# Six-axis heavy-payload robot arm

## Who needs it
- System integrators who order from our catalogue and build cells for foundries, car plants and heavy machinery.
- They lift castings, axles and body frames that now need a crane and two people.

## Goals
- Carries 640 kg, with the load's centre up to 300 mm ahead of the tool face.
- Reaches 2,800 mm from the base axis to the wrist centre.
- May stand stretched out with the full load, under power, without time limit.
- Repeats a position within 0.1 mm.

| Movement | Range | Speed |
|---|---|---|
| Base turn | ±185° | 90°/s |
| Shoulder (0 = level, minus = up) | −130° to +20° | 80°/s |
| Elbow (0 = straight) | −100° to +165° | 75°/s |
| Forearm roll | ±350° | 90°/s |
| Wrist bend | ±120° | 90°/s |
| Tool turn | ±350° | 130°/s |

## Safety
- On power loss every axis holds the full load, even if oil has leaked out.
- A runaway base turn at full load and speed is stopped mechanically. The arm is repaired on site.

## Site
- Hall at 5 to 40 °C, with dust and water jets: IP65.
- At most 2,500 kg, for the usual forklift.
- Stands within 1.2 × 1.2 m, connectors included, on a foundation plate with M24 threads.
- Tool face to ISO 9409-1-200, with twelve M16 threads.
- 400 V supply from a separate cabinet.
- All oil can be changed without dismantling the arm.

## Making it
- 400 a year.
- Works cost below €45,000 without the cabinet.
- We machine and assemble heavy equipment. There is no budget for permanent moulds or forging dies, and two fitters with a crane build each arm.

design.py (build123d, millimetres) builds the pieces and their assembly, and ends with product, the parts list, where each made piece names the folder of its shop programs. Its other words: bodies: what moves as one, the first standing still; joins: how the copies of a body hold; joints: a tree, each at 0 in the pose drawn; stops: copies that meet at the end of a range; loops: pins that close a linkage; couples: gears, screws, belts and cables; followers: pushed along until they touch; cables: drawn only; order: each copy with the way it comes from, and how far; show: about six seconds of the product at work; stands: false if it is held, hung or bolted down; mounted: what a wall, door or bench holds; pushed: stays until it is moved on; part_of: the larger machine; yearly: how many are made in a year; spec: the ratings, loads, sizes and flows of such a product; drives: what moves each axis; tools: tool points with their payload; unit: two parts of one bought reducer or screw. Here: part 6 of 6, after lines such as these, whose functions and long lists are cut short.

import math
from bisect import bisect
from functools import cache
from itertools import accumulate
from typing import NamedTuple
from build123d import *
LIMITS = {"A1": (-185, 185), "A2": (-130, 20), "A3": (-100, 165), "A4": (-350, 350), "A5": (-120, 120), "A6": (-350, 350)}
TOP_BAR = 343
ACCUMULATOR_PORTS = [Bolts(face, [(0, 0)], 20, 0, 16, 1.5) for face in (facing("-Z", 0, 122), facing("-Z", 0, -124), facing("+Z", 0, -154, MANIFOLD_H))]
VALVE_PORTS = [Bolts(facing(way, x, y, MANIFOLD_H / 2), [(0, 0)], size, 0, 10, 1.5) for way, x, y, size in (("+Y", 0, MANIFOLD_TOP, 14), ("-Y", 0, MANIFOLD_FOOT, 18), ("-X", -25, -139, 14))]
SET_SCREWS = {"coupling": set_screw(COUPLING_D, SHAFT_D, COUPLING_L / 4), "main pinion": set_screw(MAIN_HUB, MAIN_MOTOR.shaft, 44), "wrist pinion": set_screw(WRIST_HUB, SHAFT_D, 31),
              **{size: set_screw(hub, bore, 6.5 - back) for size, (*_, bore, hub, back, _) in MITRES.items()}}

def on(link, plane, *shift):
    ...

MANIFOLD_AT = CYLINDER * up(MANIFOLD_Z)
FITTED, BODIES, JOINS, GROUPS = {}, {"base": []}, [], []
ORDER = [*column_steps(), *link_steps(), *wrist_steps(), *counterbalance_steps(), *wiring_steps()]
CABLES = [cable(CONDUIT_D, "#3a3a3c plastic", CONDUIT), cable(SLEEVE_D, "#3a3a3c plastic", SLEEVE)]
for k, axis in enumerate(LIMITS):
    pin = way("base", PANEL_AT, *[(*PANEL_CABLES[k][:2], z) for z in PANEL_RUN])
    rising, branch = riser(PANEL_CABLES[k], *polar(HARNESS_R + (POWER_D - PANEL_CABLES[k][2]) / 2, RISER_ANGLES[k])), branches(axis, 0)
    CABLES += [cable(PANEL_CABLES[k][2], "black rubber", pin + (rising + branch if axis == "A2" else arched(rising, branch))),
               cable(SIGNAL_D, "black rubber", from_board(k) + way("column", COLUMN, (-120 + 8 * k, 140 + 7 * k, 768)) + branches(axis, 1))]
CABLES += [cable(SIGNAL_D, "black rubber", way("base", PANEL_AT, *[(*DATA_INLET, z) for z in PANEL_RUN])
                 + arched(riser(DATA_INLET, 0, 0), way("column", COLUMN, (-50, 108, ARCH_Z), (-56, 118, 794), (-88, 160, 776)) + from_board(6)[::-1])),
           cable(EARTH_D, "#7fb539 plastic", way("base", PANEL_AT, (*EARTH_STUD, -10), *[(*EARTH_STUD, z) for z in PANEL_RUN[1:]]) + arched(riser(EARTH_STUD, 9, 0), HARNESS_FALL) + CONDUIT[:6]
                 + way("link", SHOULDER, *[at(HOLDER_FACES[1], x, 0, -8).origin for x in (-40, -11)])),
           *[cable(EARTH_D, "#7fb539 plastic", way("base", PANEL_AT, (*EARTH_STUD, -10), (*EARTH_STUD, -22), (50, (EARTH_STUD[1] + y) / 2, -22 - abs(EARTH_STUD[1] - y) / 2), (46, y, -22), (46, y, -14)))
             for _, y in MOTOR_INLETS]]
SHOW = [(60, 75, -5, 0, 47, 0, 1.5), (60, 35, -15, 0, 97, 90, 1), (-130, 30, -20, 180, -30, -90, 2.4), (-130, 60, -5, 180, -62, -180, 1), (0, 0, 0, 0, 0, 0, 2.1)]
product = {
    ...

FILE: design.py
    # Rails, all from the controller's cabinet, which also holds the two-channel stop circuit that takes the torque off and closes the brakes:
    #   400 V from six drive channels, from the two motor inlets to each motor's power plug:
    #     A1 to A3: 40 A each and 75 A peak, on 4 x 16 mm2 and M40 plugs; A4 to A6: 16 A each and 30 A peak, on 4 x 4 mm2 and M23 plugs
    #     the cores are rated for 90 C; with six cables in one tube at 40 C they bear 41 A and 18 A. A peak lasts 5 s at most
    #   24 V 6 A for the six brakes: a 2 x 1 mm2 pair in each motor cable
    #   24 V 0.5 A for the resolver board, with its RS-485 link: data inlet to the board's J7
    #   each motor's resolver and thermistor: its signal plug to the board's J1 to J6
    #   protective earth, 16 mm2: the motor inlet's earth contact to the earth stud, and from there to the foot of the link's lower conduit holder, without its lugs
    #   the base has it through the connector box's twelve screws, which bear on bare metal, and the column and the forearm through their motors' cables
    # The motor cables are single cores in a braided sleeve. The cabinet fuses each rail, and the board has a fuse of its own.
    # All eight leads through A1 are PUR torsion cable for robots, rated for 360 degrees a metre each way.
    "cables": CABLES,
    "order": GROUPS + ORDER,
    "show": [{"move": dict(zip(LIMITS, pose)), "seconds": seconds} for *pose, seconds in SHOW],
    "stands": False,
    "part_of": "robot cell, bolted to its foundation plate",
    "mounted": ["Base-1"],
    "spec": {"grams": 2200000, "volts": 400, "ip": 65, "mates": [["Tool flange-1", "PCD 200"]],
             "loads": [{"on": "Tool flange-1", "newtons": 6280, "way": [0, 0, -1]}, {"in": "Barrel-1", "bar": TOP_BAR}],
             "flows": [{"of": "oil", "bar": TOP_BAR, "in": on(MANIFOLD_AT, VALVE_PORTS[2].face, 0, 0, -13).position, "out": on(MANIFOLD_AT, ACCUMULATOR_PORTS[0].face, 0, 0, -20).position}]},
}
